We supply crop-spraying drones as bare frames to dealers, who fit their own motors, electronics, battery and pump. We need a six-rotor folding frame with a spray tank, a landing gear and a weather cover.

1. Class: 1,400 mm from motor to opposite motor, with 26 inch propellers that don't overlap.
2. Payload 10 kg, in a 10 litre tank. Greatest take-off mass 30 kg.
3. Each motor seat must carry 98 N upward, twice its hover share, and rise no more than 15 mm.
4. Frame and tank together: 5.1 kg.
5. One person folds it in the field without tools or unplugging. Folded, it stands on its own feet within 800 x 800 mm and 650 mm high, before motors are fitted. An arm with a 1 kg motor set must not slam when let go.
6. Motors: four M4 on a 25 mm circle. Each speed controller sits beside its motor, its 48 x 28 mm heat sink in open air, on four screws at 30 x 37 mm.
7. Battery: 44.4 V, about 230 x 160 x 110 mm, changed without tools. Each rotor draws up to 40 A for seconds, the pump 3 A.
8. Flight controller: four M3 on a 45 mm square, 60 x 60 x 40 mm, under the cover.
9. The tank is filled with cover and battery in place, through an opening of at least 75 mm. It drains to an 8 mm hose. The pump hangs beneath it on four M4 at 70 x 50 mm.
10. A landing at 0.5 m/s and full mass, on the ends of its feet, must bend nothing for good.
11. Spray mist, dust and sun. Wetted parts must withstand crop chemicals.
12. 200 a year, for the middle of the market.

# The design

**What the numbers ask for**

Six motors on a 700 mm radius stand 700 mm apart. A 26 inch propeller is 660 mm across, so 40 mm is left between tips.

Hover takes 30 × 9.81 / 6 = 49 N per rotor, and the arm is sized for 98 N. All six rotors at 40 A draw 240 A. A landing at 0.5 m/s brings ½ × 30 × 0.5² = 3.75 J.

**Which way the arms fold**

With the hinge 325 mm from the centre, the folding part is 412 mm long from pivot to tip.

| Fold | Result |
|---|---|
| Upward | Tips under 650 mm need the hinge below 238 mm; with a 110 mm battery, too little height is left for tank, pump and ground clearance |
| Sideways | To stay within 800 mm, each 412 mm arm must turn in toward the next hinge, 325 mm away, and hits it unless they lie at different heights |
| Downward | Works if the pivot stands higher than 412 mm |

Downward wins. The pivot is 442 mm up, which leaves the folded tips 30 mm above the floor. This sets the height of the landing gear. The space it opens under the hub takes the tank, with the battery in a recess on top.

Folded, the frame measures about 715 x 640 mm and is 562 mm high over the canopy.

**A hinge without play**

A plain locking pin with 0.1 mm of play at a 26 mm lever would let the motor move 0.1 × 375 / 26 = 1.4 mm. Instead, a hand-turned sleeve on a 40 x 3 mm thread draws the two joint faces together. It leaves its thread within four turns and slides back to a rivet head.

The pivot lies 10 mm below the arm axis, so thrust presses the faces shut above it. At 98 N the joint sees 98 × 0.375 = 36.8 N m. With no help from the sleeve, the pin carries 36.8 / 0.026 = 1.4 kN, or 25 MPa on average over two shear planes.

Disc springs press the tongue with 1.1 kN between phenolic washers. At a friction of 0.3 that gives about 3 N m, which absorbs 3 × π/2 = 4.7 J in a fold. A 1 kg motor set has its weight at least level with the motor seat, 29 mm above the pivot, so it falls 375 + 29 = 404 mm and brings 4.0 J; the arm's own weight takes that to about 4.7 J. A loaded arm therefore sinks rather than staying put, and with no margin left it can slam on a hand. The disc springs must press harder or on wider washers, worked out for the lowest friction, wet and worn; this may widen the hinge. The pin is set at 3.5 N m with thread locker, which must be shown to hold against the highest friction, dry.

**Arms and hub**

Both tubes are 30 mm across. Bending grows toward the hub, so the inner tube has a 1.2 mm wall in 7075 and the outer 0.8 mm in 6061. At the outer root clamp, 98 × 0.526 = 51.5 N m gives 69 MPa. Where the outer tube leaves its socket, 98 × 0.319 = 31.3 N m gives 60 MPa. The rivet hole just inside can triple that locally, so fatigue there has to be worked out.

Two split clamps, 60 mm apart, hold each arm between two 3 mm plates. The outer cap is pushed up with 51.9 / 0.06 + 98 = 964 N. Its two M3 screws, set at 0.9 N m, hold about 1.5 kN each.

Carbon tube, 30 x 1 mm, would weigh about 70 g per arm against 119 g, and save 0.3 kg on six. Aluminium suits the price better, and the mass pays for it.

**Landing on the ends of the skids**

The skids overhang their tees by 149 mm. At 0.5 m/s each end takes 0.94 J, which means 403 N and 60 N m. In a 16 x 1 mm tube that is 360 MPa. 6061 would stay bent at about 276 MPa; 7075 yields near 500 MPa. The legs, 20 x 0.8 mm in 6061, share this moment: all of it would bring 270 MPa, so their share must be worked out, and their wall thickened if need be.

The legs lean out 17° and want to spread. A cross tube 100 mm above the floor ties them with 2 × 403 × 127.5 / 329 = 312 N. Its pinched tees should hold about 550 N, still to be tested.

**Tank, battery and filling**

The tank rests on four brackets on the legs, so its weight presses on shelves and the screws only keep it there. Its keel falls 1 in 11 toward a sump with a G1/4 port and an elbow for 8 mm hose. The elbow is polypropylene with FKM seals, because some crop chemicals attack brass and PBT.

The battery slides in from the front, over a rim that stays below the tank's top at 286 mm. A 110 mm battery then passes at least 20 mm below the power inlet. Left loose, it could fall in flight, so two 16 mm straps close over it with buckles opened by hand, each screwed to an M4 insert on either side. The filler stands behind the hub and leans back 15°, clear of canopy and battery.

**Leads through a moving joint**

Two power leads and a throttle lead per arm run inside the tubes, 15 mm above the pivot. A fold draws 15 × π/2 = 24 mm. Two loose turns in the outer tube hold about 40 mm, so nothing is unplugged.

A 120 mm board shares the battery among six XT60 sockets. The inlet is rated at 250 A, with two leads per pole. Flight controller and pump are to have fused outlets; the fuses and the controller's connectors aren't in the model yet. The main rail has no fuse, because a blown one would drop the aircraft.

**Pieces, materials and processes**

At 200 a year, machining, routing and simple moulds fit better than die casting.

| Pieces | Material | Process and what it asks |
|---|---|---|
| Hub plates | 6061-T6, 3 mm | Routed; rounded inner corners |
| Inner tubes, skids | 7075-T6 | Sawn, drilled |
| Other tubes | 6061-T6 | Sawn; outer tubes and braces drilled |
| Hinge halves | 7075-T6 | Turned, then milled |
| Lock sleeve, rim posts | 6061-T6 | Turned; the sleeve is fluted |
| Canopy blocks | 6061-T6 | Sawn, drilled |
| Wiring board | FR4 | Etched, soldered, coated |
| Motor mount, clamps, gear fittings | 6061-T6 | Milled; slits cut by a saw |
| Hinge pin | Stainless 303 | Turned |
| Canopy | ABS, 1.2 mm | Vacuum formed; 3° draft |
| Tank | HDPE, 2.5 mm | Rotationally moulded; rounded edges, 3° on recesses |
| Neck ring, outlet boss | HDPE | Turned, spin-welded |
| Filler cap | PP | Moulded, thread turned |
| Splash sheet, grommets, gasket | ABS, EPDM, foam | Laser cut |

Screws, rivets, disc springs, washers, O-rings, inserts, connectors, battery straps, vent and elbow are bought.

**Building and repairing it**

1. Weld and fit out the tank. Build each side of the landing gear on its brace.
2. Fit out the bottom plate with clamp seats, posts, sockets and board.
3. Build the arms. Rivets and pins go in before the leads.
4. Join the gear sides by the cross tube with the tank between them, and screw the bottom plate on.
5. Lay in each arm, key it from below, clamp it and plug it in.
6. Fit top plate and canopy.

The caps have their own screws, so the arms stay clamped with the top plate off. Changing an arm in reverse order means 36 top-plate and six canopy screws, which is slow.

**Check against the brief**

| Need | Verdict |
|---|---|
| 1. Class, propellers | Met: 1,400 mm, 40 mm between tips |
| 2. 10 litres, 30 kg | To be tested: about 11 litres estimated; strength as in 3 and 10 |
| 3. 98 N, 15 mm | To be tested: tubes at 60 to 69 MPa, more at the rivet holes; rise estimated at 12 mm with the hub's give |
| 4. 5.1 kg | Missed: about 5.85 kg estimated; the excess comes off battery or equipment. Carbon arm tubes would leave 5.55 kg, still 0.45 kg over, and their riveted and clamped ends would have to be tested: do you want them at their higher price, or aluminium at 5.85 kg? Either way this stays open until more mass is cut from the frame or you agree to a new figure |
| 5. Folded size | Met: 715 x 640 x 562 mm |
| 5. By hand, no slam | No tools or unplugging needed; no slam is missed, as the brake's 4.7 J only equals the fall's 4.7 J; spring force, washers and the pin's lock have to be worked out, then tested |
| 6. Motor, speed controller | Met: M4 on 25 mm; 54 x 31 mm window, screws at 30 x 37 mm |
| 7. Battery, current | Battery room met: 269 x 188 mm bay, 152 mm high below the inlet; two straps released by hand keep the battery from falling in flight, and the hold of their M4 inserts in the tank is to be tested; 243 A with the pump, on a 250 A inlet, is a thin margin, and heating is to be tested |
| 8. Flight controller | Met, barely: 45 mm square; about 42 mm of height at the controller's rear corners, for its 40 mm |
| 9. Tank connections | Met: 88 mm opening, 8 mm hose, pump inserts at 70 x 50 mm; how well these carry the pump in HDPE is to be tested |
| 10. Landing | To be tested: 360 MPa in the skids; the legs' bending has to be worked out first |
| 11. Mist, chemicals | To be tested, the seals above all: the canopy's arches stay open below the arms, so the board is coated; tank, cap and outlet elbow are HDPE and PP, which must be specified UV-stabilised against the sun |
| 12. Volume, price | Processes suit 200 a year; not costed, which must be done before release |

The model that follows still has the weaker fold brake. It must be put right, the hinge pin's lock checked against it, and the arm tubes chosen with the missed weight in view, before its release.

design.py (build123d, millimetres) builds the pieces and their assembly, and ends with product, the parts list, where each made piece names the folder of its shop programs. Its other words: bodies: what moves as one, the first standing still; joins: how the copies of a body hold; joints: a tree, each at 0 in the pose drawn; after: joints that move first; holds_by: the pair that keeps a setting, or hand, or load; flexible: thin and springy; stops: copies that meet at the end of a range; cables: drawn only; order: each copy with the way it comes from, and how far; show: about six seconds of the product at work; set: formed after fitting; comes_out: pulls right out; carries: the load of its use; yearly: how many are made in a year; spec: the ratings, loads, sizes and flows of such a product; tools: tool points with their payload. Part 1 of 3:

FILE: design.py
"""Six-rotor folding crop-sprayer frame, 1400 mm wheelbase, with canopy, landing gear and 10 litre tank."""

import functools
import math

from build123d import *


def sind(angle):
    return math.sin(math.radians(angle))


def cosd(angle):
    return math.cos(math.radians(angle))


def tand(angle):
    return math.tan(math.radians(angle))


def polar(radius, angle, aside=0):
    """The point so far out along a bearing, and so far anticlockwise of it."""
    return (radius * cosd(angle) - aside * sind(angle), radius * sind(angle) + aside * cosd(angle))


UP = (Align.CENTER, Align.CENTER, Align.MIN)
DOWN = (Align.CENTER, Align.CENTER, Align.MAX)

# ---------------------------------------------------------------- Layout
WHEELBASE = 1400
MOTOR_R = WHEELBASE / 2
ARMS = range(0, 360, 60)
BAYS = range(30, 360, 60)  # between the arms
ARM_Z = 452
HINGE_R = 325
M3, M3_CLEAR, M3_SEAT = 3, 3.4, 6
LEAD_IN = 0.4

ARM_D, LEG_D, SKID_D, TUBE_WALL, INNER_WALL, SKID_WALL = 30, 20, 16, 0.8, 1.2, 1
ARM_BORE = ARM_D - 2 * INNER_WALL
TUBE_FIT, SLIDE_FIT, KEY_HOLE = 0.05, 0.2, 3.1  # play of drawn tube in a slit socket and in a closed one; its hole for a screw or pin

# ---------------------------------------------------------------- Hub
PLATE_T = 3
PLATE_GAP = 40
PLATE_RIM, HATCH, PLATE_CORNER = (177, 169), (102, 98), 8  # reach of the arm faces and of the long faces; the hatch opens over the plugs
HUB_LOW = ARM_Z - PLATE_GAP / 2 - PLATE_T
HUB_FLOOR, HUB_CEILING = HUB_LOW + PLATE_T, ARM_Z + PLATE_GAP / 2
BAY_WINDOW, ARM_WINDOW, SPOKE_W, BRIDGE_W, PLATE_WINDOW_CORNER = (114, 155), (118, 163), 8, 56, 5  # from, to; a bridge spans a bay's window
BOARD_SPOKE_W, PUMP_PAD = 9, (38, 22)  # the floor's star carries the board
LEG_BAYS, BACK, FRONT = (30, 150, 210, 330), 90, 270
CONTROLLER_R, CONTROLLER_PITCH, CONTROLLER_WINDOW = 132, 45, 40  # seat of the buyer's flight controller: four M3 on a 45 mm square
SHEET_T, SHEET_PLAY, SHEET_HOLE = 0.5, 0.5, 7  # the splash sheet

CLAMP_R = (110, 170)
CLAMP_W, CLAMP_T, CLAMP_SPLIT, CLAMP_SCREW_Y = 44, 8, 0.8, 18.5
CROWN_W, CAP_SHOULDER, DECK_SCREW_Y, DECK_TAP = 30, 16.5, 11.5, 6  # a cap's own screws lie under the top plate
PILOT_HOLE, PILOT_D, PILOT_H = 6, 5.9, 2  # each clamp half stands in its plate on a pilot, which takes the shear
POST_D, POST_R, POST_ASIDE, POST_TAP, POST_EDGE = 6, 162, 34, 8, 0.3
BLOCK_FROM, BLOCK_SCREW_R, BLOCK_SCREW_ASIDE, BLOCK_W, BLOCK_H, BLOCK_TAP = 162, 165, 3, 14, 14, 6

# ---------------------------------------------------------------- Canopy; heights count from the arm axis
CANOPY_WALL, CANOPY_ROUND, CANOPY_DRAFT = 1.2, 4, 3
CANOPY_RIM, CANOPY_TRIM, CANOPY_EAVE, CANOPY_TOP = -22, 10, 50, 110
CANOPY_ARM_FACE, CANOPY_LONG_FACE = 180, 171  # at the eaves
CANOPY_ROOF = {210: 24, 240: 29, 270: 29, 300: 29, 330: 24, 60: 52, 120: 52}  # bearing: slope of its facet
SPINE = ((-200, 63), (-14, 101), (100, CANOPY_TOP), (143, 91))  # y, z from nose to tail
SPINE_CROWN = 400
SCOOP_X, SCOOP_Y, SCOOP_Z, SCOOP_R, SCOOP_SLOPE, SCOOP_FLOOR, SCOOP_BLEND = 84, 105, 61, 875, 49, 6.5, 8
ARCH_W = 33
RIB_W, RIB_TOP, RIB_PROUD, RIB_ASIDE, RIB_CORNER, RIB_FLANK = 18, 28, CANOPY_WALL, 7, 2.5, 50
CANOPY_SCREW, CANOPY_SCREW_CLEAR, CANOPY_SCREW_Z = 2.5, 2.9, -10
LAMP_HOLE_D, LAMP_HOLE_ASIDE, LAMP_HOLE_Z = 12, -10, -5

# ---------------------------------------------------------------- Pinch lug, the same on every slit socket
LUG_W, LUG_R, LUG_OUT, LUG_BLEND, LUG_ROOT = 12, 4, 3.5, 5.5, 3.2
LUG_SEAT_Y, LUG_KEEL = 4, 0.2
SLIT_W, SLIT_SAW_D, SLIT_PAST = 1.5, 40, 1.5

# ---------------------------------------------------------------- Fold joint; lengths count from the joint face
SOCKET_D = 33
INNER_L, THREAD_FROM, WEB = 67, 32, 10
INNER_SEAT, CHAMBER, CHAMBER_D = 30, (-28, -WEB), 34.5  # the tube ends on a shoulder, and the thread's band is hollow
OUTER_L, FLANGE_L = 56, 11
THREAD_D, THREAD_PITCH, THREAD_ROOT, THREAD_PLAY = 40, 3, 38, 0.2  # stub trapezoidal thread 40 x 3
THREAD_TIP, THREAD_ANGLE, SPIGOT_D = 1.3, 30, 37.8
INNER_WAY, OUTER_WAY, WAY_CORNER, WAY_EDGE = 0, 1.5, 4.5, 0.8  # floors of the wires' way through the halves; its rims are chamfered
PIN_Z, KNUCKLE_R = -10, 8
TONGUE_W, RECESS_DEPTH, RECESS_TOP, RECESS_CORNER = 10.8, 8.4, -0.3, 3
FORK_W, FORK_DEPTH, FORK_LEAD_IN = 12, 8.3, 1  # the tongue's flat heel lies on the fork's floor when the arm is folded
FOLD = 90  # the arms fold downward

# The pin slides through one ear and the tongue, and is screwed against its shoulder in the other ear; its lengths count from the tongue's middle
PIN_D, PIN_HEAD_D, PIN_FIT, PIN_TOP, PIN_SEAT, PIN_TIP = 6, 9.5, 0.05, 11.4, -7.5, -14
PIN_THREAD, PIN_PITCH, PIN_NECK_D, PIN_NECK_L, PIN_KEY, PIN_KEY_DEPTH, PIN_CHIP_ROOM = 5, 0.8, 3.8, 1.3, 4, 3, 0.5
# The fold rubs on its head both ways, so it is set at 3.5 N m, with thread locker on the thread only
PIN_RUN = 6.1  # free in the tongue, so that the sleeve always shuts the faces
# The fold's brake: two pairs of disc springs in the tongue, 3.4 mm free and 3 mm fitted, press it between two phenolic washers with 1.1 kN.
# Its 3 N m take 4.7 J in a fold, and an arm with a 1 kg motor set falls with 4.7 J: there is no margin
DISC_D, DISC_BORE, DISC_T, DISC_CONE, DISCS_FITTED = 12.5, 6.2, 0.7, 0.3, 3  # DIN 2093 A 12.5
WASHER_D, WASHER_BORE, WASHER_T, THRUST_D, THRUST_T, POCKET_D = 12.5, 6.4, 1.6, 9, 0.5, 12.7
POCKET_FLOOR, PIN_HEAD = -FORK_W / 2 + WASHER_T + DISCS_FITTED, TONGUE_W / 2 + THRUST_T

# A blind rivet from below clocks and retains each tube; the outer one's head also stops the sleeve
INNER_RIVET, OUTER_RIVET, RIVET_PLAY = (4, 8.4, 0.6, 1.7), (3.2, 6.7, 0.45, 1.3), 0.1  # shank, head, rim, crown
INNER_RIVET_X, INNER_RIVET_ROLL = -44, 30

SLEEVE_D, SLEEVE_FROM, SLEEVE_TO, SLEEVE_TAPER, SLEEVE_TAIL_D = 45, -21, 28, 12, 40
SLEEVE_THREAD_L, SLEEVE_RELIEF, SLEEVE_RELIEF_D, SLEEVE_MOUTH = 11, 5, 40.6, 0.6
SLEEVE_BORE, SLEEVE_LIP_D, SLEEVE_LIP_L, SLEEVE_TAIL_BORE = 37.9, 33.2, 4.5, 37
FLUTES, FLUTE_D, FLUTE_DEPTH, FLUTE_FROM = 16, 8, 0.9, -13
ORING_CORD, ORING_GROOVE_D, ORING_GROOVE_W = 1.5, 35.5, 2  # for an O-ring 33 x 1.5
SLEEVE_TRAVEL, LIP_END = 31.5, FLANGE_L + SLEEVE_LIP_L
OUTER_RIVET_X = LIP_END + SLEEVE_TRAVEL + OUTER_RIVET[1] / 2
SLEEVE_OPEN = 360 * SLEEVE_TRAVEL / THREAD_PITCH

# ---------------------------------------------------------------- Motor mount; from the motor axis and the arm axis
BOX_FROM, BOX_TO, BOX_W, BOX_LOW, BOX_TOP, BOX_CHAMFER, BOX_EDGE = -58, 37, 55, -30, 18, 5, 0.5
BOX_WALL, BOX_ROOF, BOX_BACK, BOX_CORNER = 1.5, 2.5, 3, 8.5
COLLAR_L, TUBE_STOP = 33, 4
PAD_D, PAD_H, SHAFT_HOLE_D, MOTOR_PCD, MOTOR_HOLE_D = 40, 1, 14, 25, 4.2  # four M4 on a 25 mm circle
LEAD_SLOT_X, LEAD_SLOT_L, LEAD_SLOT_W = -46, 22, 9
WINDOW_X, WINDOW_Z, WINDOW_L, WINDOW_H, WINDOW_CORNER = -6, -8, 54, 31, 4.5
WINDOW_HOLE_X, WINDOW_HOLE_Z, WINDOW_HOLE_D = (-24.5, 5.5), (-26.5, 10.5), 2.5
MOUNT_PIN_X, MOUNT_PIN_D, MOUNT_PIN_L = -80, 3, 35  # ISO 8752 spring pin through collar and tube
COLLAR_END = BOX_FROM - COLLAR_L

INNER_TUBE_FROM = 102
INNER_TUBE_L = HINGE_R - INNER_SEAT - INNER_TUBE_FROM
OUTER_TUBE_FROM = HINGE_R + WEB
OUTER_TUBE_L = MOTOR_R + BOX_FROM + BOX_BACK - TUBE_STOP - OUTER_TUBE_FROM

# ---------------------------------------------------------------- Landing gear
LEG_LEAN, LEG_Y, LEG_L = 17, 69, 419
SKID_X, SKID_OVERALL = 252, 460
SKID_PLUG_HEAD, SKID_PLUG_DEEP, SKID_PLUG_SKIN, SKID_PLUG_GRIP = 3, 11, 1.2, 0.6
SKID_L = SKID_OVERALL - 2 * SKID_PLUG_HEAD
FITTING_D = 24
TEE_MOUTH, TEE_FLOOR, TEE_END, TEE_DOME, TEE_SEAT = 32, 10, 10.5, 6, 10
TEE_LEAD_IN_Y = 8.2  # the cross bore's lead-in lies where the barrel closes all round it
SKID_Z = (TEE_END - TEE_DOME) * cosd(LEG_LEAN) + (FITTING_D / 2 - TEE_DOME) * sind(LEG_LEAN) + TEE_DOME
LEG_RUN = (HUB_LOW - SKID_Z) / cosd(LEG_LEAN)
LEG_TOP_X = SKID_X - LEG_RUN * sind(LEG_LEAN)
LEG_SOCKET_L, LEG_SOCKET_FLOOR = 42, LEG_RUN - TEE_FLOOR - LEG_L
LEG_FLANGE_L, LEG_FLANGE_W, LEG_FLANGE_T, LEG_FLANGE_CORNER = 40, 25, 8, 4
LEG_SCREW_X, LEG_SCREW_Y, LEG_STOP_BORE = 7, 16, 17
BRACE_UP, BRACE_BOSS_D, BRACE_SOCKET_D, BRACE_FLOOR, BRACE_MOUTH = 92, 20, 19, 12, 26
BRACE_X, BRACE_Z = SKID_X - BRACE_UP * sind(LEG_LEAN), SKID_Z + BRACE_UP * cosd(LEG_LEAN)
BRACE_L = 2 * (LEG_Y - BRACE_FLOOR)
CROSS_L = 2 * (BRACE_X - TEE_FLOOR)
BRACKET_UP, BRACKET_L, BRACKET_SCREW_X = 246, 25, 8.5
BRACKET_X, BRACKET_Z = SKID_X - BRACKET_UP * sind(LEG_LEAN), SKID_Z + BRACKET_UP * cosd(LEG_LEAN)
SHELF_W, SHELF_T, SHELF_TIP, SHELF_GUSSET, SHELF_HOLE = 16, 4, 128, 150, 8.5  # the wide hole takes up 1% of scatter in the moulded tank

# ---------------------------------------------------------------- Tank; each facet is a point on it and its outward normal
TANK_WALL, TANK_ROUND, TANK_CUT_ROUND, TANK_BLEND, TANK_INSIDE_ROUND = 2.5, 8, 4, 3, 1.5
TANK_TOP, TANK_SIDE, TANK_FRONT, TANK_BACK = 286, 168, -174, 165
TANK_PARTING, CORE_DRAFT, SIDE_DRAFT = 256.5, 3, 1  # the tank shrinks onto the cores of its recesses, and away from the sides
TANK_SIDES = [(0, TANK_FRONT, -90), (TANK_SIDE, -112, -45), (TANK_SIDE, 0, 0), (TANK_SIDE, 108, 45), (0, TANK_BACK, 90)]  # x, y, bearing
KEEL_SIDE, KEEL_NOSE, KEEL_RUN, KEEL_TOP = 62, 146, 11, 220  # the keel falls 1 in 11 toward the sump
TANK_BODY = [
    ((0, 0, TANK_TOP), (0, 0, 1)),
    ((TANK_SIDE, 0, 260), (13, 0, 10)),
    ((TANK_SIDE, 0, 214), (1, 0, -1)),
    *[((x, y, TANK_PARTING), (*polar(1, bearing), s * tand(SIDE_DRAFT))) for x, y, bearing in TANK_SIDES for s in (-1, 1)],
    ((0, TANK_FRONT, 269), (0, -1, 4)),
    ((0, TANK_BACK, 280), (0, 1, 9)),
    ((108, TANK_FRONT, 175), (1, -0.5, -10)),
]
TANK_KEEL = [
    ((KEEL_SIDE, 0, KEEL_NOSE), (1, 0, -tand(SIDE_DRAFT))),
    ((0, TANK_FRONT, TANK_PARTING), (0, -1, -tand(SIDE_DRAFT))),
    ((0, TANK_BACK - 20, KEEL_NOSE), (0, 1, -tand(SIDE_DRAFT))),
    ((0, TANK_FRONT, KEEL_NOSE), (0, -1, -KEEL_RUN)),
    ((0, 0, KEEL_TOP), (0, 0, 1)),
]
BAY_W, BAY_FROM, BAY_TO, BAY_FLOOR = 188, -143, 126, 264  # the battery lies here
GROOVES = [(0, 22, -145, 118, 5), (45, 20, -106, 100, 26), (80, 14, -132, 116, 5)]  # x, width, from, to, depth
NOTCH_FLOOR, NOTCH_Y, NOTCH_W, NOTCH_TAPER = 259, -134, 76, 22
SEAT_X, SEAT_L, SEAT_Z = 106, 84, 281  # lowered seats for the battery's straps
STRAP_X, STRAP_Y, STRAP_W, STRAP_T, STRAP_END, STRAP_BEND, STRAP_HOLE, BUCKLE = 122, (-29, 29), 16, 1.5, 133, 112, 4.5, (40, 22, 8)
BATTERY_W, BATTERY_H = 160, 110  # the buyer's battery, under the straps
LEG_RECESS_X, LEG_RECESS_W = 150, 42
LEDGE_Z, LEDGE_X, TANK_SCREW_X = 254, 118, 136  # pockets over the brackets
INSERT_FLANGE_D, INSERT_FLANGE_T, TANK_WASHER = 13, 0.5, (15, 5.3, 2)  # the tank sits on its inserts' flanges
SHELF_Z = LEDGE_Z - INSERT_FLANGE_T
TOP_INSERTS = [(x, y, SEAT_Z) for x in (-STRAP_X, STRAP_X) for y in STRAP_Y] + [(0, -152, NOTCH_FLOOR)]
LEDGE_INSERTS = [(s * TANK_SCREW_X, y, LEDGE_Z) for s in (1, -1) for y in (-LEG_Y, LEG_Y)]
PUMP_X, PUMP_Y, PUMP_INSERT_SUNK = 35, (-152, -102), 0.3  # the buyer's pump hangs under the keel
PUMP_INSERTS = [(s * PUMP_X, y, KEEL_NOSE - (y - TANK_FRONT) / KEEL_RUN + PUMP_INSERT_SUNK) for s in (-1, 1) for y in PUMP_Y]
TOP_INSERT, LEDGE_INSERT, INSERT_SPARE = (4, 6), (5, 8), 2  # thread, length
SPOUT_TOP, SPOUT_CHIN, SPOUT_SLOPE = 266, (280, 244), 30
SUMP_Y, SUMP_Z, SUMP_D, SUMP_HOLE = 110, 92, 46, 22

# The filler lies behind the hub
CAP_Y, CAP_Z, CAP_TILT = 241, 309, 15
CAP_D, CAP_H, CAP_WALL, CAP_DRAFT, CAP_EDGE = 111, 21, 3, 1, 2
CAP_RIBS, CAP_RIB_W, CAP_RIB_PROUD = 24, 5, 1.5
NECK_D = 104
RING_D, RING_PITCH, RING_BORE, NECK_HOLE, CAP_THREAD_L, CAP_RELIEF_D = 106, 3, 88, 94, 12, 106.4
GASKET_T, GASKET_SET = 3, 2  # closed-cell EPDM sponge, free and squeezed by hand
RING_TOP, NECK_TOP = -CAP_WALL - GASKET_SET, -CAP_H - 1  # below the cap's top
WELD_PLAY, FITTING_EDGE = 0.2, 1  # neck ring and outlet boss are spin-welded into the tank's two openings
CAP_LIFT = 24
TANK_BAR = 0.05  # the tank breathes through its cap: only the spray's own head, at 2 g, presses on it
VENT_ASIDE, VENT_D, VENT_H, VENT_THREAD, VENT_THREAD_L = 36, 20, 6, 10, 9
VENT_NIPPLE_D, VENT_NIPPLE_H, VENT_BORE = 7, 8, 2
VENT_SEAL_D, VENT_GROOVE = 11, 1.2  # an O-ring 11 x 1.5 under the valve's flange
OUTLET_D, OUTLET_H = 40, 10
OUTLET_Z = SUMP_Z - OUTLET_H

# Push-in elbow, G1/4 to 8 mm hose, sealed by its own O-ring; the buyer's pump draws from it
ELBOW_TUBE, ELBOW_D, ELBOW_PITCH, ELBOW_LT, ELBOW_HEX, ELBOW_HEX_H = 8, 13.16, 1.337, 7, 16, 5.5
ELBOW_BODY, ELBOW_AXIS_H, ELBOW_REACH, ELBOW_COLLAR, ELBOW_INSERT, ELBOW_ORIFICE = 15, 15.5, 23.5, 2.5, 18.5, 5.6
ELBOW_AIM = 115

# ---------------------------------------------------------------- Wiring
VOLTS, INLET_AMPS = 44.4, 250
BOARD_D, BOARD_T, BOARD_HOLE, STANDOFF_R, STANDOFF_L, STANDOFF_AF = 120, 2, 3.2, 50, 8, 5.5
BOARD_Z = HUB_FLOOR + STANDOFF_L
XT60_R, XT60_PITCH, XT60_HOLE, XT60_L, XT60_W = 38, 7.2, 4.5, 15.5, 8.1
XT60_BASE_H, XT60_NOSE_H, XT60_PLUG_H, XT60_SHROUD = 8, 7, 16, 1
XH_R, XH_PITCH, XH_HOLE, XH_L, XH_W, XH_H, XH_SHROUD = 51, 2.5, 1, 7.4, 5.75, 7, 0.8
FEED_X, FEED_Y, FEED_HOLE, FEED_PITCH = 6.5, -10, 4.5, 7  # each pole's two battery leads are soldered into one plated slot
FEED_PINS = [(i * FEED_X, j * FEED_PITCH / 2) for i in (-1, 1) for j in (-1, 1)]
POLES = (-XT60_PITCH / 2, XT60_PITCH / 2)
PUMP_PAD_Y, PUMP_PAD_HOLE, PUMP_PINS = -40, 1.8, [(x, 0) for x in POLES]
HEADER_PINS, HEADER_HOLE = [((k - 3.5) * XH_PITCH, 18) for k in range(8)], 0.95  # for the flight controller
XT30_PINS, XT30_HOLE = [(-2.5, 38), (2.5, 38)], 1.8  # for its power module
INLET_Y, INLET_BODY, INLET_SCREW_X = -134, (28, 20, 16), 18.5
PUMP_SOCKET_Y, PUMP_SOCKET_BODY, PUMP_SCREW_X = -80, (19, 12, 10), 13.5
PANEL_FLANGE_T, PANEL_CORNER, PANEL_PLAY, PANEL_PIN_H = 5, 3.5, 0.3, 6
POWER_WIRE, SIGNAL_WIRE, PUMP_WIRE, BATTERY_WIRE, PLUG_GRIP = 4, 3.2, 3, 6.5, 0.04
LEAD_Z, LEAD_ROW = 5, [(POWER_WIRE, -XT60_PITCH), (POWER_WIRE, 0), (SIGNAL_WIRE, XT60_PITCH)]  # minus, plus and throttle lie side by side
COIL_FROM, COIL_R, COIL_PITCH, COIL_TURNS = HINGE_R + 75, 10, 80, 2  # their slack, in the outer tube
TIP_PLUG_X, TIP_PLUG_Y, TIP_PLUG_Z, THROTTLE_PLUG = 2, 16, 10.5, (4, 10.5, 18)  # their ends, under the motor box's roof
GROMMET_T, GROMMET_GRIP, GROMMET_BITE = 4, 0.6, 0.3


# ================================================================ Shared features
def face_reach(bearing, arm_face, long_face):
    return long_face if bearing % 60 else arm_face


def slope_plane(bearing, reach, z, slope, inset=0):
    """A face that looks out along the bearing and up, through a line so far out and so high."""
    normal = Vector(*polar(sind(slope), bearing), cosd(slope))
    return Plane(Vector(*polar(reach, bearing), z) - normal * inset, z_dir=normal)


def creases(solid):
    """The edges at which two faces meet at an angle."""
    sides = {}
    for face in solid.faces():
        for edge in face.edges():
            sides.setdefault(edge, []).append(face)
    return [e for e, faces in sides.items() if len(faces) == 2 and faces[0].normal_at(e @ 0.5).get_angle(faces[1].normal_at(e @ 0.5)) > 1]


def corners(sketch):
    """The vertices at which two straight edges meet."""
    ends = [v for edge in sketch.edges().filter_by(GeomType.LINE) for v in edge.vertices()]
    return [v for v in sketch.vertices() if ends.count(v) == 2]


def rod(d, start, end, y=0, z=0):
    """A cylinder along X."""
    return Solid.make_cylinder(d / 2, end - start, Plane((start, y, z), z_dir=(1, 0, 0)))


def cross_rod(d, x, z, start, end):
    """A cylinder along Y."""
    return Solid.make_cylinder(d / 2, end - start, Plane((x, start, z), z_dir=(0, 1, 0)))


def turned(points, axis=Axis.X):
    """A profile of (length, diameter) points, revolved about X or Z."""
    outline = [(at, 0, d / 2) if axis == Axis.X else (d / 2, 0, at) for at, d in points]
    return Solid.revolve(Face(Wire.make_polygon(outline)), 360, axis)


def mouth(d, x, way):
    """The lead-in of a bore along X that opens at x and runs that way."""
    return turned([(x, 0), (x, d + 2 * LEAD_IN), (x + way * LEAD_IN, d), (x + way * LEAD_IN, 0)])


def pinch_z(d):
    return -d / 2 - LUG_OUT


def pinch_section(d, bar_w=0, bar_to=0):
    """A socket of outside diameter d with its lug below, and perhaps a bar above, seen along X."""
    with BuildSketch() as section:
        Circle(d / 2)
        Rectangle(LUG_W, LUG_R - pinch_z(d), align=(Align.CENTER, Align.MAX))
        if bar_w:
            Rectangle(bar_w, bar_to, align=(Align.CENTER, Align.MIN))
        fillet([v for v in section.vertices() if abs(math.hypot(v.X, v.Y) - d / 2) < 0.01 and abs(v.Y) > 1], LUG_BLEND)
    return section.sketch


def lug_outline(d, x, start, end):
    """What stays of a socket from start to end, seen along Y, when its lug is cut back to one ear at x."""
    keel = -d / 2 - LUG_KEEL
    with BuildSketch() as outline:
        with Locations((start, keel)):
            Rectangle(end - start, 60, align=(Align.MIN, Align.MIN))
        with Locations((x, pinch_z(d))):
            Circle(LUG_R)
            Rectangle(2 * LUG_R, LUG_OUT, align=(Align.CENTER, Align.MIN))
        roots = [v for v in outline.vertices() if abs(v.Y - keel) < 0.01 and start + 0.1 < v.X < end - 0.1]
        if roots:
            fillet(roots, LUG_ROOT)
    return outline.sketch


def slit_saw_z(bore):
    return -bore / 2 + SLIT_PAST - SLIT_SAW_D / 2


def pinch_cuts(d, bore, screws, start, end):
    """The slit that a saw leaves between start and end, and each pinch screw's seat, clearance hole and M3 thread."""
    with BuildPart(mode=Mode.PRIVATE) as cuts:
        with BuildSketch(Plane.XZ):
            with Locations(((start + end) / 2, slit_saw_z(bore))):
                SlotCenterToCenter(end - start, SLIT_SAW_D)
        extrude(amount=SLIT_W / 2, both=True)
        for x in screws:
            add([cross_rod(M3_SEAT, x, pinch_z(d), LUG_SEAT_Y, d), cross_rod(M3_CLEAR, x, pinch_z(d), 0, d), cross_rod(M3, x, pinch_z(d), -d, 0)])
    return cuts.part


def pinch_screw(d, x):
    return Location((x, LUG_SEAT_Y, pinch_z(d)), (-90, 0, 0))


def tube(d, wall, length, holes=()):
    """A tube along X from 0; holes are (x, diameter, direction), each through one wall."""
    with BuildPart() as piece:
        with BuildSketch(Plane.YZ):
            Circle(d / 2)
            Circle(d / 2 - wall, mode=Mode.SUBTRACT)
        extrude(amount=length)
        for x, hole, way in holes:
            add(Solid.make_cylinder(hole / 2, d, Plane((x, 0, 0), z_dir=way)), mode=Mode.SUBTRACT)
    return piece.part


# ================================================================ Hub
CLAMP_HOLES = [polar(r, a, s * CLAMP_SCREW_Y) for a in ARMS for r in CLAMP_R for s in (-1, 1)]
POSTS = [polar(POST_R, a, s * POST_ASIDE) for a in BAYS for s in (-1, 1)]
BLOCK_HOLES = [polar(BLOCK_SCREW_R, a, BLOCK_SCREW_ASIDE) for a in BAYS]
STANDOFFS = [polar(STANDOFF_R, a) for a in BAYS]
PILOTS = [polar(r, a) for a in ARMS for r in CLAMP_R]
KEY_SCREWS = [polar(CLAMP_R[0], a) for a in ARMS]
LEG_TOPS = [(s * LEG_TOP_X, y) for s in (1, -1) for y in (-LEG_Y, LEG_Y)]
LEG_HOLES = [(x + i * LEG_SCREW_X, y + j * LEG_SCREW_Y) for x, y in LEG_TOPS for i in (-1, 1) for j in (-1, 1)]
PANEL_HOLES = [(s * x, y) for x, y in ((INLET_SCREW_X, INLET_Y), (PUMP_SCREW_X, PUMP_SOCKET_Y)) for s in (-1, 1)]
CONTROLLER_HOLES = [polar(CONTROLLER_R + i * CONTROLLER_PITCH / 2, BACK, j * CONTROLLER_PITCH / 2) for i in (-1, 1) for j in (-1, 1)]
FLOOR_SCREWS = CLAMP_HOLES + POSTS + BLOCK_HOLES + PANEL_HOLES
DECK_SCREWS = POSTS + [polar(r, a, s * DECK_SCREW_Y) for a in ARMS for r in CLAMP_R for s in (-1, 1)]
BOTTOM_HOLES = FLOOR_SCREWS + STANDOFFS + LEG_HOLES
TOP_HOLES = DECK_SCREWS + CONTROLLER_HOLES + CLAMP_HOLES  # a key reaches the clamp screws through the plate


def twelve_sides(arm_face, long_face):
    half = (long_face - arm_face * cosd(30)) / sind(30)
    with BuildSketch() as outline:
        Polygon(*[polar(arm_face, a, s * half) for a in ARMS for s in (-1, 1)], align=None)
        fillet(outline.vertices(), PLATE_CORNER)
    return outline.sketch


def bay_window(bridged):
    """Between the spokes of two arms, in the bay that looks along +X."""
    sides = [(reach, (reach * sind(30) - CLAMP_SCREW_Y - SPOKE_W / 2) / cosd(30)) for reach in BAY_WINDOW]
    with BuildSketch() as window:
        Polygon(*[(x, -y) for x, y in sides], *reversed(sides), align=None)
        if bridged:
            Rectangle(2 * PLATE_RIM[1], BRIDGE_W, mode=Mode.SUBTRACT)
        fillet(window.vertices(), PLATE_WINDOW_CORNER)
    return window.sketch


def plate_outline(bridges):
    """A ring through the inner clamps and one through the outer, two spokes along each arm, and a bridge in some bays."""
    with BuildSketch() as outline:
        add(twelve_sides(*PLATE_RIM))
        add([twelve_sides(*HATCH), *[bay_window(a in bridges).rotate(Axis.Z, a) for a in BAYS]], mode=Mode.SUBTRACT)
        with PolarLocations(sum(ARM_WINDOW) / 2, len(ARMS)):
            RectangleRounded(ARM_WINDOW[1] - ARM_WINDOW[0], 2 * CLAMP_SCREW_Y - SPOKE_W, PLATE_WINDOW_CORNER, mode=Mode.SUBTRACT)
    return outline.sketch


def panel_cutouts(play):
    with BuildSketch() as cutouts:
        for y, (long, wide, _) in ((INLET_Y, INLET_BODY), (PUMP_SOCKET_Y, PUMP_SOCKET_BODY)):
            with Locations((0, y)):
                RectangleRounded(long + 2 * play, wide + 2 * play, PANEL_CORNER)
    return cutouts.sketch


def make_bottom_plate():
    with BuildPart() as plate:
        with BuildSketch() as floor:
            add(plate_outline((*LEG_BAYS, FRONT)))
            for a in BAYS[:3]:
                Rectangle(2 * HATCH[1] + BOARD_SPOKE_W, BOARD_SPOKE_W, rotation=a)
            with Locations((0, PUMP_SOCKET_Y)):
                RectangleRounded(*PUMP_PAD, PLATE_WINDOW_CORNER)
            fillet(corners(floor), PLATE_T)
            add(panel_cutouts(PANEL_PLAY), mode=Mode.SUBTRACT)
            for places, d in ((BOTTOM_HOLES, M3_CLEAR), (PILOTS, PILOT_HOLE)):
                with Locations(places):
                    Circle(d / 2, mode=Mode.SUBTRACT)
        extrude(amount=PLATE_T)
    return plate.part


def make_top_plate():
    with BuildPart() as plate:
        with BuildSketch():
            add(plate_outline([BACK]))
            for places, d in ((TOP_HOLES, M3_CLEAR), (PILOTS, PILOT_HOLE), ([polar(CONTROLLER_R, BACK)], CONTROLLER_WINDOW)):
                with Locations(places):
                    Circle(d / 2, mode=Mode.SUBTRACT)
        extrude(amount=PLATE_T)
    return plate.part


def make_splash_sheet():
    """Stuck under the bottom plate with acrylic transfer tape, it shuts the floor out to the skirt but for a drain slit."""
    flare = skirt_reach(CANOPY_RIM) - CANOPY_LONG_FACE - CANOPY_WALL - SHEET_PLAY
    with BuildPart() as sheet:
        with BuildSketch():
            add(twelve_sides(CANOPY_ARM_FACE + flare, CANOPY_LONG_FACE + flare))
            add(panel_cutouts(PANEL_PLAY), mode=Mode.SUBTRACT)
            with Locations(LEG_TOPS):
                RectangleRounded(LEG_FLANGE_W / cosd(LEG_LEAN) + 2 * SHEET_PLAY, LEG_FLANGE_L + 2 * SHEET_PLAY, LEG_FLANGE_CORNER, mode=Mode.SUBTRACT)
            with Locations(FLOOR_SCREWS + STANDOFFS + KEY_SCREWS):
                Circle(SHEET_HOLE / 2, mode=Mode.SUBTRACT)
        extrude(amount=SHEET_T)
    return sheet.part


def clamp_half(side, hole):
    with BuildPart() as half:
        with BuildSketch(Plane.YZ):
            with Locations((0, side * (PLATE_GAP + CLAMP_SPLIT) / 4)):
                Rectangle(CLAMP_W, (PLATE_GAP - CLAMP_SPLIT) / 2)
            Circle(ARM_D / 2, mode=Mode.SUBTRACT)
        extrude(amount=CLAMP_T / 2, both=True)
        with BuildSketch(Plane.XY.offset(side * PLATE_GAP / 2)):
            Circle(PILOT_D / 2)
        extrude(amount=side * PILOT_H)
        chamfer(half.faces().sort_by(Axis.Z, reverse=side < 0)[-1].edges(), LEAD_IN)
        with Locations((0, -CLAMP_SCREW_Y), (0, CLAMP_SCREW_Y)):
            Hole(hole / 2)
    return half.part


def make_clamp_seat():
    with BuildPart() as seat:
        add(clamp_half(-1, M3))
        Hole(M3 / 2)  # in the inner clamp a screw keys the tube against twisting and sliding
    return seat.part


def make_clamp_cap():
    with BuildPart() as cap:
        add(clamp_half(1, M3_CLEAR))
        with Locations([(0, s * CLAMP_W / 2, CAP_SHOULDER) for s in (-1, 1)]):
            Box(CLAMP_T, CLAMP_W - CROWN_W, PLATE_GAP, align=UP, mode=Mode.SUBTRACT)
        with Locations([(0, s * DECK_SCREW_Y, PLATE_GAP / 2) for s in (-1, 1)]):
            Cylinder(M3 / 2, DECK_TAP, align=DOWN, mode=Mode.SUBTRACT)
    return cap.part


def make_rim_post():
    with BuildPart() as post:
        Cylinder(POST_D / 2, PLATE_GAP, align=UP)
        chamfer(post.edges().filter_by(GeomType.CIRCLE), POST_EDGE)
        with Locations((0, 0, 0), (0, 0, PLATE_GAP - POST_TAP)):
            Cylinder(M3 / 2, POST_TAP, align=UP, mode=Mode.SUBTRACT)
    return post.part


def skirt_reach(z):
    """How far out the long faces of the skirt stand at a height over the arm axis."""
    return CANOPY_LONG_FACE + (CANOPY_EAVE - z) * tand(CANOPY_DRAFT)


def rib_plane(proud):
    """On the rib of the face that looks along +X, at its screw."""
    normal = Vector(cosd(CANOPY_DRAFT), 0, sind(CANOPY_DRAFT))
    return Plane(Vector(skirt_reach(CANOPY_SCREW_Z), RIB_ASIDE, CANOPY_SCREW_Z) + normal * proud, x_dir=(0, 1, 0), z_dir=normal)


def make_canopy_block():
    """Drawn where it stands on a face that looks along +X; it leans with the skirt."""
    low = -PLATE_GAP / 2
    with BuildPart() as block:
        with BuildSketch(Plane.XZ.offset(-RIB_ASIDE)):
            Polygon((BLOCK_FROM, low), (skirt_reach(low), low), (skirt_reach(low + BLOCK_H), low + BLOCK_H), (BLOCK_FROM, low + BLOCK_H), align=None)
        extrude(amount=BLOCK_W / 2, both=True)
        with Locations((BLOCK_SCREW_R, BLOCK_SCREW_ASIDE, low)):
            Cylinder(M3 / 2, BLOCK_H, align=UP, mode=Mode.SUBTRACT)
        with Locations(rib_plane(0)):
            Cylinder(CANOPY_SCREW / 2, BLOCK_TAP, align=DOWN, mode=Mode.SUBTRACT)
    return block.part


# ================================================================ Canopy
@functools.cache
def canopy_form(inset):
    """The canopy as a solid, with the skirt that is trimmed off, its faces moved in by inset."""
    crown, low = Axis((0, 0, CANOPY_TOP - SPINE_CROWN), (0, 1, 0)), CANOPY_RIM - CANOPY_TRIM
    back = Edge.make_three_point_arc(*SPINE[:3])
    tail = Edge.make_tangent_arc(back @ 1, back % 1, SPINE[3])
    back_points, tail_points = ([arc @ t + (arc % t).rotate(Axis.Z, -90) * inset for t in (0, 0.5, 1)] for arc in (back, tail))
    foot = tail_points[2] + (tail % 1) * 180
    with BuildSketch(Plane.YZ) as spine:
        with BuildLine():
            ThreePointArc(*back_points)
            ThreePointArc(*tail_points)
            Polyline(tail_points[2], foot, (foot.X, -100), (back_points[0].X, -100), back_points[0])
        make_face()
    with BuildPart(mode=Mode.PRIVATE) as scoop:
        base = SCOOP_R + inset / sind(SCOOP_SLOPE) - 30 / tand(SCOOP_SLOPE)
        with Locations((SCOOP_X + SCOOP_R, SCOOP_Y, SCOOP_Z - 30)):
            Cone(base, base + 90 / tand(SCOOP_SLOPE), 90, align=UP)
        split(bisect_by=Plane.YZ.offset(CANOPY_ARM_FACE + 40), keep=Keep.BOTTOM)
        split(bisect_by=slope_plane(0, CANOPY_ARM_FACE, CANOPY_EAVE - 1, SCOOP_FLOOR, inset))
        fillet([e for e in scoop.edges() if e.center().Z < SCOOP_Z + 10 and e.geom_type != GeomType.LINE and e.center().X < CANOPY_ARM_FACE], SCOOP_BLEND + inset)
    with BuildPart(mode=Mode.PRIVATE) as rib:
        less = inset * tand(RIB_FLANK / 2)
        with BuildSketch(rib_plane(RIB_PROUD - inset)):
            with Locations((0, RIB_TOP - CANOPY_SCREW_Z - less)):
                RectangleRounded(RIB_W - 2 * less, 100, RIB_CORNER - less, align=(Align.CENTER, Align.MAX))
        extrude(amount=-3 * RIB_PROUD, taper=RIB_FLANK - 90)
    with BuildPart(mode=Mode.PRIVATE) as form:
        with Locations((0, 0, low - 5)):
            Box(3 * CANOPY_ARM_FACE, 3 * CANOPY_ARM_FACE, 2 * CANOPY_TOP, align=UP)
        for a in range(0, 360, 30):
            split(bisect_by=slope_plane(a, face_reach(a, CANOPY_ARM_FACE, CANOPY_LONG_FACE), CANOPY_EAVE, 90 - CANOPY_DRAFT, inset), keep=Keep.BOTTOM)
        for a, slope in CANOPY_ROOF.items():
            split(bisect_by=slope_plane(a, face_reach(a, CANOPY_ARM_FACE, CANOPY_LONG_FACE), CANOPY_EAVE, slope, inset), keep=Keep.BOTTOM)
        revolve(spine.sketch.rotate(crown, -45), crown, 90, mode=Mode.INTERSECT)
        add([scoop.part, scoop.part.mirror(Plane.YZ)], mode=Mode.SUBTRACT)
        fillet([e for e in creases(form.part) if e.center().Z > low], CANOPY_ROUND - inset)
        add([rib.part.rotate(Axis.Z, a) for a in BAYS])
        split(bisect_by=Plane.XY.offset(low))
    return form.part


CANOPY_HOLES = [(Rot(0, 0, a) * rib_plane(RIB_PROUD).location, CANOPY_SCREW_CLEAR) for a in BAYS]
LAMP_HOLE = (Rot(0, 0, FRONT) * rib_plane(0).location * Pos(LAMP_HOLE_ASIDE - RIB_ASIDE, LAMP_HOLE_Z - CANOPY_SCREW_Z, 0), LAMP_HOLE_D)


def make_canopy():
    with BuildPart() as canopy:
        add(canopy_form(0))
        split(bisect_by=Plane.XY.offset(CANOPY_RIM))
        add(canopy_form(CANOPY_WALL), mode=Mode.SUBTRACT)
        for a in ARMS:
            with BuildSketch(Plane((*polar(CANOPY_ARM_FACE, a), 0), x_dir=(*polar(1, a + 90), 0), z_dir=(*polar(1, a), 0))):
                with Locations((0, CANOPY_RIM)):
                    SlotCenterToCenter(-2 * CANOPY_RIM, ARCH_W, rotation=90)
            extrude(amount=8, both=True, mode=Mode.SUBTRACT)
        for place, d in [*CANOPY_HOLES, LAMP_HOLE]:
            with Locations(place):
                Cylinder(d / 2, 8, mode=Mode.SUBTRACT)
    return canopy.part


# ================================================================ Arms
INNER_RIVET_WAY, OUTER_RIVET_WAY = (0, sind(INNER_RIVET_ROLL), -cosd(INNER_RIVET_ROLL)), (0, 0, -1)
INNER_RIVET_HOLE, OUTER_RIVET_HOLE = INNER_RIVET[0] + RIVET_PLAY, OUTER_RIVET[0] + RIVET_PLAY
INNER_RIVET_SEAT = Plane((INNER_RIVET_X, 0, 0), x_dir=(1, 0, 0), z_dir=INNER_RIVET_WAY).offset(SOCKET_D / 2)
OUTER_RIVET_SEAT = Plane((OUTER_RIVET_X, 0, 0), x_dir=(1, 0, 0), z_dir=OUTER_RIVET_WAY).offset(SOCKET_D / 2)
INNER_TUBE_HOLES = [(CLAMP_R[0] - INNER_TUBE_FROM, KEY_HOLE, (0, 0, -1)), (HINGE_R + INNER_RIVET_X - INNER_TUBE_FROM, INNER_RIVET_HOLE, INNER_RIVET_WAY)]
OUTER_TUBE_HOLES = [(OUTER_RIVET_X - WEB, OUTER_RIVET_HOLE, OUTER_RIVET_WAY)] + [(MOTOR_R + MOUNT_PIN_X - OUTER_TUBE_FROM, KEY_HOLE, (0, s, 0)) for s in (-1, 1)]
INNER_PINCH_X, MOUNT_PINCH_X = -INNER_L + LUG_R, COLLAR_END + LUG_R
INNER_SLIT, MOUNT_SLIT = (-INNER_L - 20, -INNER_L + 14), (COLLAR_END - 20, COLLAR_END + 11)


def make_inner_tube():
    return tube(ARM_D, INNER_WALL, INNER_TUBE_L, INNER_TUBE_HOLES)


def make_outer_tube():
    return tube(ARM_D, TUBE_WALL, OUTER_TUBE_L, OUTER_TUBE_HOLES)


GROMMET_D, GROMMET_R = ARM_BORE + GROMMET_GRIP, (INNER_TUBE_FROM, OUTER_TUBE_FROM + OUTER_TUBE_L)
GROMMET_HOLES = [((-LEAD_Z, y), d - GROMMET_BITE) for d, y in LEAD_ROW]


def make_arm_grommet():
    """Squeezed into the inner tube's mouth and into the motor box's back wall, it grips the three leads and shuts the arm."""
    with BuildPart() as grommet:
        with BuildSketch():
            Circle(GROMMET_D / 2)
            for place, d in GROMMET_HOLES:
                with Locations(place):
                    Circle(d / 2, mode=Mode.SUBTRACT)
        extrude(amount=GROMMET_T)
    return grommet.part


def wire_way(floor):
    """The tube's bore, less the segment that carries the hinge."""
    with BuildSketch() as way:
        Circle(ARM_BORE / 2)
        with Locations((0, floor)):
            Rectangle(ARM_D, ARM_D, align=(Align.CENTER, Align.MAX), mode=Mode.SUBTRACT)
        fillet([v for v in way.vertices() if abs(v.Y - floor) < 0.01], WAY_CORNER)
    return way.sketch


def flared_way(floor, side):
    """The wires' way through the hinge half on that side of the joint face, with its chamfered rim."""
    with BuildPart(mode=Mode.PRIVATE) as way:
        section = Plane.YZ.offset(side * WAY_EDGE) * wire_way(floor)
        extrude(section, side * (WEB + 1))
        extrude(section, -side * WAY_EDGE, taper=-45)
    return way.part


def knuckle():
    """The round that stands half out of a joint face, whichever way the face looks."""
    with BuildPart(mode=Mode.PRIVATE) as rib:
        add(cross_rod(2 * KNUCKLE_R, 0, PIN_Z, -SPIGOT_D / 2, SPIGOT_D / 2))
        add(rod(SPIGOT_D, -KNUCKLE_R - 1, KNUCKLE_R + 1), mode=Mode.INTERSECT)
    return rib.part


# Where each thread's groove crosses the top of the joint; the sleeve's flanks bear when it is tight.
FLANK_PLAY = 2 * THREAD_TIP + (THREAD_D + THREAD_PLAY - THREAD_ROOT) * tand(THREAD_ANGLE / 2) - THREAD_PITCH
MALE_GROOVE_X = -THREAD_FROM - THREAD_PITCH / 2
FEMALE_GROOVE_X = MALE_GROOVE_X + 3.5 * THREAD_PITCH - FLANK_PLAY / 2 + 0.01


def thread_groove(x, floor_d, depth, turns):
    """Right-hand turns of the groove about X, from x on; depth runs outward from its floor if positive."""
    half, flare = THREAD_TIP / 2, abs(depth) * tand(THREAD_ANGLE / 2)
    r = floor_d / 2
    section = Face(Wire.make_polygon([(r, 0, -half), (r, 0, half), (r + depth, 0, half + flare), (r + depth, 0, -half - flare)]))
    turn = Solid.sweep(section, Edge.make_helix(THREAD_PITCH, THREAD_PITCH, r), is_frenet=True)
    return [Plane((x + k * THREAD_PITCH, 0, 0), x_dir=(0, 0, 1), z_dir=(1, 0, 0)) * turn for k in range(turns)]


# Turned profiles: (length, diameter)
INNER_NOSE = [(0, SPIGOT_D), (-WEB, SPIGOT_D), (-WEB - (THREAD_D - SPIGOT_D) / 2, THREAD_D), (-THREAD_FROM, THREAD_D)]
OUTER_SKIN = [(OUTER_L, SOCKET_D - 0.7), (OUTER_L - 0.6, SOCKET_D), (FLANGE_L, SOCKET_D), (FLANGE_L, SPIGOT_D - 2 * LEAD_IN), (FLANGE_L - LEAD_IN, SPIGOT_D), (0, SPIGOT_D)]
RELIEF_X = SLEEVE_FROM + SLEEVE_THREAD_L
SLEEVE_SKIN = [(SLEEVE_FROM, SLEEVE_D - 1.6), (SLEEVE_FROM + 0.8, SLEEVE_D), (SLEEVE_TO - SLEEVE_TAPER, SLEEVE_D), (SLEEVE_TO, SLEEVE_TAIL_D)]
SLEEVE_FRONT = [
    (SLEEVE_FROM, THREAD_ROOT + THREAD_PLAY + 2 * SLEEVE_MOUTH), (SLEEVE_FROM + SLEEVE_MOUTH, THREAD_ROOT + THREAD_PLAY),
    (RELIEF_X, THREAD_ROOT + THREAD_PLAY), (RELIEF_X + SLEEVE_RELIEF, SLEEVE_BORE), (FLANGE_L, SLEEVE_BORE),
    (FLANGE_L, SLEEVE_LIP_D + 2 * LEAD_IN), (FLANGE_L + LEAD_IN, SLEEVE_LIP_D), (LIP_END, SLEEVE_LIP_D),
]
SLEEVE_TAIL = [(SLEEVE_TO, SLEEVE_TAIL_BORE), (LIP_END, SLEEVE_TAIL_BORE)]


def make_inner_hinge():
    with BuildPart() as half:
        add(turned([(0, 0), *INNER_NOSE, (-THREAD_FROM, SOCKET_D), (-INNER_L, SOCKET_D), (-INNER_L, 0)]))
        for turn in thread_groove(MALE_GROOVE_X, THREAD_ROOT, 1.3, 8):
            add(turn, mode=Mode.SUBTRACT)
        add(knuckle())
        with BuildPart():
            extrude(Plane.YZ.offset(-INNER_L) * pinch_section(SOCKET_D), 2 * LUG_R)
            extrude(Plane.XZ * lug_outline(SOCKET_D, INNER_PINCH_X, -INNER_L, -INNER_L + 2 * LUG_R), SOCKET_D, both=True, mode=Mode.INTERSECT)
        add([rod(ARM_D + TUBE_FIT, -INNER_L, -INNER_SEAT), mouth(ARM_D + TUBE_FIT, -INNER_L, 1)], mode=Mode.SUBTRACT)
        add([rod(ARM_BORE, -INNER_SEAT, CHAMBER[0]), rod(CHAMBER_D, *CHAMBER)], mode=Mode.SUBTRACT)
        add(flared_way(INNER_WAY, -1), mode=Mode.SUBTRACT)
        with BuildSketch(Plane.XY.offset(INNER_WAY + 1)):
            flank = [(-FORK_DEPTH, FORK_W / 2), (KNUCKLE_R - FORK_LEAD_IN, FORK_W / 2), (KNUCKLE_R + FORK_LEAD_IN, FORK_W / 2 + 2 * FORK_LEAD_IN)]
            Polygon(*[(x, -y) for x, y in flank], *reversed(flank), align=None)
        extrude(amount=-SPIGOT_D, mode=Mode.SUBTRACT)
        add([cross_rod(PIN_HEAD_D, 0, PIN_Z, 0, SPIGOT_D), cross_rod(PIN_D, 0, PIN_Z, PIN_SEAT, 0), cross_rod(PIN_THREAD, 0, PIN_Z, -SPIGOT_D, PIN_SEAT)], mode=Mode.SUBTRACT)
        with Locations(INNER_RIVET_SEAT):
            Cylinder(INNER_RIVET_HOLE / 2, ARM_D / 2, mode=Mode.SUBTRACT)
        add(pinch_cuts(SOCKET_D, ARM_D, [INNER_PINCH_X], *INNER_SLIT), mode=Mode.SUBTRACT)
    return half.part


def ear_recesses():
    """Room for the inner half's ears, on both sides of the tongue."""
    size = SPIGOT_D / 2 + RECESS_CORNER
    with BuildSketch() as recesses:
        with Locations([(s * (TONGUE_W + size) / 2, RECESS_TOP) for s in (-1, 1)]):
            RectangleRounded(size, size, RECESS_CORNER, align=(Align.CENTER, Align.MAX))
    return recesses.sketch

def make_outer_hinge():
    with BuildPart() as half:
        add(turned([(OUTER_L, 0), *OUTER_SKIN, (0, 0)]))
        add(knuckle())
        add([rod(ARM_D + SLIDE_FIT, WEB, OUTER_L), mouth(ARM_D + SLIDE_FIT, OUTER_L, -1)], mode=Mode.SUBTRACT)
        add(flared_way(OUTER_WAY, 1), mode=Mode.SUBTRACT)
        extrude(Plane.YZ.offset(RECESS_DEPTH) * ear_recesses(), -2 * WEB, mode=Mode.SUBTRACT)
        with Locations((0, 0, PIN_Z - FORK_DEPTH)):
            Box(2 * OUTER_L, SPIGOT_D, WEB, align=DOWN, mode=Mode.SUBTRACT)
        add([cross_rod(PIN_RUN, 0, PIN_Z, POCKET_FLOOR, TONGUE_W), cross_rod(POCKET_D, 0, PIN_Z, -TONGUE_W, POCKET_FLOOR)], mode=Mode.SUBTRACT)
        with Locations(Location((0, 0, PIN_Z), (0, 0, 90))):
            add([mouth(POCKET_D, -TONGUE_W / 2, 1), mouth(PIN_RUN, TONGUE_W / 2, -1)], mode=Mode.SUBTRACT)
        with Locations(OUTER_RIVET_SEAT):
            Cylinder(OUTER_RIVET_HOLE / 2, ARM_D / 2, mode=Mode.SUBTRACT)
    return half.part


PIN_SHANK, PIN_COLLAR = PIN_D - PIN_FIT, PIN_HEAD_D - PIN_FIT
PIN_SKIN = [
    (PIN_TIP, PIN_NECK_D), (PIN_TIP + (PIN_THREAD - PIN_NECK_D) / 2, PIN_THREAD), (PIN_SEAT, PIN_THREAD), (PIN_SEAT, PIN_SHANK), (PIN_HEAD, PIN_SHANK),
    (PIN_HEAD, PIN_COLLAR - 0.6), (PIN_HEAD + 0.3, PIN_COLLAR), (PIN_TOP - LEAD_IN, PIN_COLLAR), (PIN_TOP, PIN_COLLAR - 2 * LEAD_IN),
]


def make_hinge_pin():
    with BuildPart() as pin:
        add(turned([(PIN_TIP, 0), *PIN_SKIN, (PIN_TOP, 0)], Axis.Z))
        with Locations((0, 0, PIN_SEAT - PIN_NECK_L)):
            add(ring(PIN_D, PIN_NECK_D, PIN_NECK_L), mode=Mode.SUBTRACT)
        with BuildSketch(Plane.XY.offset(PIN_TOP)):
            RegularPolygon(PIN_KEY / 2, 6, major_radius=False)
        extrude(amount=-PIN_KEY_DEPTH, mode=Mode.SUBTRACT)
        with Locations((0, 0, PIN_TOP)):
            Hole(PIN_KEY / 2, PIN_KEY_DEPTH + PIN_CHIP_ROOM)
    return pin.part


ORING_X = FLANGE_L + SLEEVE_LIP_L / 2
FLUTE_R = SLEEVE_D / 2 - FLUTE_DEPTH + FLUTE_D / 2


def make_lock_sleeve():
    with BuildPart() as sleeve:
        add(turned([*SLEEVE_SKIN, *SLEEVE_TAIL, *reversed(SLEEVE_FRONT)]))
        add(rod(SLEEVE_RELIEF_D, RELIEF_X, RELIEF_X + SLEEVE_RELIEF), mode=Mode.SUBTRACT)
        add(rod(ORING_GROOVE_D, ORING_X - ORING_GROOVE_W / 2, ORING_X + ORING_GROOVE_W / 2), mode=Mode.SUBTRACT)
        for turn in thread_groove(FEMALE_GROOVE_X, THREAD_D + THREAD_PLAY, -1.3, 5):
            add(turn, mode=Mode.SUBTRACT)
        with BuildPart(mode=Mode.PRIVATE) as flute:
            with BuildSketch(Plane.XZ):
                with Locations((FLUTE_FROM + SLEEVE_D / 2, FLUTE_R)):
                    SlotCenterToCenter(SLEEVE_D, FLUTE_D)
                split(bisect_by=Plane.XZ.offset(-FLUTE_R), keep=Keep.BOTTOM)
            revolve(axis=Axis((0, 0, FLUTE_R), (1, 0, 0)))
        add([flute.part.rotate(Axis.X, 360 * k / FLUTES) for k in range(FLUTES)], mode=Mode.SUBTRACT)
    return sleeve.part


def box_outline():
    with BuildSketch() as outline:
        with Locations((BOX_FROM, 0)):
            Rectangle(BOX_TO - BOX_FROM, BOX_W, align=(Align.MIN, Align.CENTER))
        chamfer(outline.vertices(), BOX_CHAMFER)
        fillet(outline.vertices(), 3)
    return outline.sketch


def box_pocket():
    with BuildSketch() as pocket:
        with Locations((BOX_FROM + BOX_BACK, 0)):
            RectangleRounded(BOX_TO - BOX_FROM - BOX_BACK - BOX_WALL, BOX_W - 2 * BOX_WALL, BOX_CORNER, align=(Align.MIN, Align.CENTER))
    return pocket.sketch


MOTOR_HOLES = [polar(MOTOR_PCD / 2, a) for a in range(45, 360, 90)]
WINDOW_HOLES = [(x, z) for x in WINDOW_HOLE_X for z in WINDOW_HOLE_Z]


def lead_slot():
    with BuildSketch() as slot:
        with Locations((LEAD_SLOT_X, 0)):
            SlotOverall(LEAD_SLOT_L, LEAD_SLOT_W, rotation=90)
    return slot.sketch


def box_window():
    """The speed controller's heat sink shows here, on four screws."""
    with BuildSketch() as window:
        with Locations((WINDOW_X, WINDOW_Z)):
            RectangleRounded(WINDOW_L, WINDOW_H, WINDOW_CORNER)
    return window.sketch


def make_motor_mount():
    with BuildPart() as mount:
        extrude(Plane.XY.offset(BOX_LOW) * box_outline(), BOX_TOP - BOX_LOW)
        chamfer(mount.faces().sort_by(Axis.Z)[-1].edges(), BOX_EDGE)
        with Locations((0, 0, BOX_TOP)):
            Cylinder(PAD_D / 2, PAD_H, align=UP)
        with BuildPart():
            extrude(Plane.YZ.offset(COLLAR_END) * pinch_section(SOCKET_D), COLLAR_L)
            extrude(Plane.XZ * lug_outline(SOCKET_D, MOUNT_PINCH_X, COLLAR_END, BOX_FROM), SOCKET_D, both=True, mode=Mode.INTERSECT)
        extrude(Plane.XY.offset(BOX_LOW) * box_pocket(), BOX_TOP - BOX_ROOF - BOX_LOW, mode=Mode.SUBTRACT)
        stop = BOX_FROM + BOX_BACK - TUBE_STOP
        add([rod(ARM_D + TUBE_FIT, COLLAR_END, stop), rod(ARM_BORE, stop, stop + TUBE_STOP), mouth(ARM_D + TUBE_FIT, COLLAR_END, 1)], mode=Mode.SUBTRACT)
        with BuildSketch(Plane.XY.offset(BOX_TOP - BOX_ROOF)):
            Circle(SHAFT_HOLE_D / 2)
            with Locations(MOTOR_HOLES):
                Circle(MOTOR_HOLE_D / 2)
            add(lead_slot())
        extrude(amount=BOX_ROOF + PAD_H, mode=Mode.SUBTRACT)
        roof, pad = mount.faces().filter_by(Axis.Z).sort_by(Axis.Z)[-2:]
        chamfer(roof.inner_wires().sort_by(Axis.X)[0].edges() + pad.inner_wires().sort_by(SortBy.LENGTH)[-1].edges(), BOX_EDGE)
        with BuildSketch(Plane.XZ.offset(-BOX_W / 2)):
            add(box_window())
            with Locations(WINDOW_HOLES):
                Circle(WINDOW_HOLE_D / 2)
        extrude(amount=BOX_WALL + 1, mode=Mode.SUBTRACT)
        add(cross_rod(MOUNT_PIN_D, MOUNT_PIN_X, 0, -SOCKET_D, SOCKET_D), mode=Mode.SUBTRACT)
        add(pinch_cuts(SOCKET_D, ARM_D, [MOUNT_PINCH_X], *MOUNT_SLIT), mode=Mode.SUBTRACT)
    return mount.part


# ================================================================ Landing gear
SKID_HOLES = [(SKID_L / 2 + y, KEY_HOLE, (0, 0, s)) for y in (-LEG_Y, LEG_Y) for s in (-1, 1)]
BRACE_HOLES = [(BRACE_L / 2, KEY_HOLE, (0, 0, s)) for s in (-1, 1)]
TEE_PINCH_X, LEG_PINCH_X = -TEE_MOUTH + LUG_R, -LEG_SOCKET_L + LUG_R
TEE_SLIT, LEG_SLIT = (-TEE_MOUTH - 20, -TEE_MOUTH + 11), (-LEG_SOCKET_L - 20, -LEG_SOCKET_L + 13)
RING_SLIT = (-35, 35)


def make_leg():
    return tube(LEG_D, TUBE_WALL, LEG_L)


def make_skid():
    return tube(SKID_D, SKID_WALL, SKID_L, SKID_HOLES)


def make_brace():
    return tube(SKID_D, SKID_WALL, BRACE_L, BRACE_HOLES)


def make_cross_tube():
    return tube(LEG_D, TUBE_WALL, CROSS_L)


def make_tee():
    """Joins a 20 mm tube along X to a 16 mm tube along Y."""
    with BuildPart() as tee:
        add(rod(FITTING_D, -TEE_MOUTH, TEE_END))
        fillet(tee.faces().sort_by(Axis.X)[-1].edges(), TEE_DOME)
        with BuildPart():
            extrude(Plane.YZ.offset(-TEE_MOUTH) * pinch_section(FITTING_D), 2 * LUG_R)
            extrude(Plane.XZ * lug_outline(FITTING_D, TEE_PINCH_X, -TEE_MOUTH, -TEE_MOUTH + 2 * LUG_R), FITTING_D, both=True, mode=Mode.INTERSECT)
        add([rod(LEG_D + TUBE_FIT, -TEE_MOUTH, -TEE_FLOOR), mouth(LEG_D + TUBE_FIT, -TEE_MOUTH, 1)], mode=Mode.SUBTRACT)
        add(cross_rod(SKID_D + SLIDE_FIT, 0, 0, -FITTING_D, FITTING_D), mode=Mode.SUBTRACT)
        add([cross_rod(SKID_D + SLIDE_FIT + 2 * LEAD_IN, 0, 0, TEE_LEAD_IN_Y, FITTING_D), mouth(SKID_D + SLIDE_FIT, TEE_LEAD_IN_Y, -1).rotate(Axis.Z, 90)], mode=Mode.SUBTRACT)
        Cylinder(M3 / 2, FITTING_D, align=DOWN, mode=Mode.SUBTRACT)
        Cylinder(M3_CLEAR / 2, FITTING_D, align=UP, mode=Mode.SUBTRACT)
        with Locations((0, 0, TEE_SEAT)):
            Cylinder(M3_SEAT / 2, FITTING_D, align=UP, mode=Mode.SUBTRACT)
        add(pinch_cuts(FITTING_D, LEG_D, [TEE_PINCH_X], *TEE_SLIT), mode=Mode.SUBTRACT)
    return tee.part


# The hub's underside as the leg socket meets it; X of the socket runs up the leg, its lug looks inward.
LEG_SEAT = Plane((0, 0, 0), x_dir=(-sind(LEG_LEAN), 0, cosd(LEG_LEAN)), z_dir=(cosd(LEG_LEAN), 0, sind(LEG_LEAN)))
LEG_SEAT_HOLES = [(i * LEG_SCREW_X, j * LEG_SCREW_Y) for i in (-1, 1) for j in (-1, 1)]
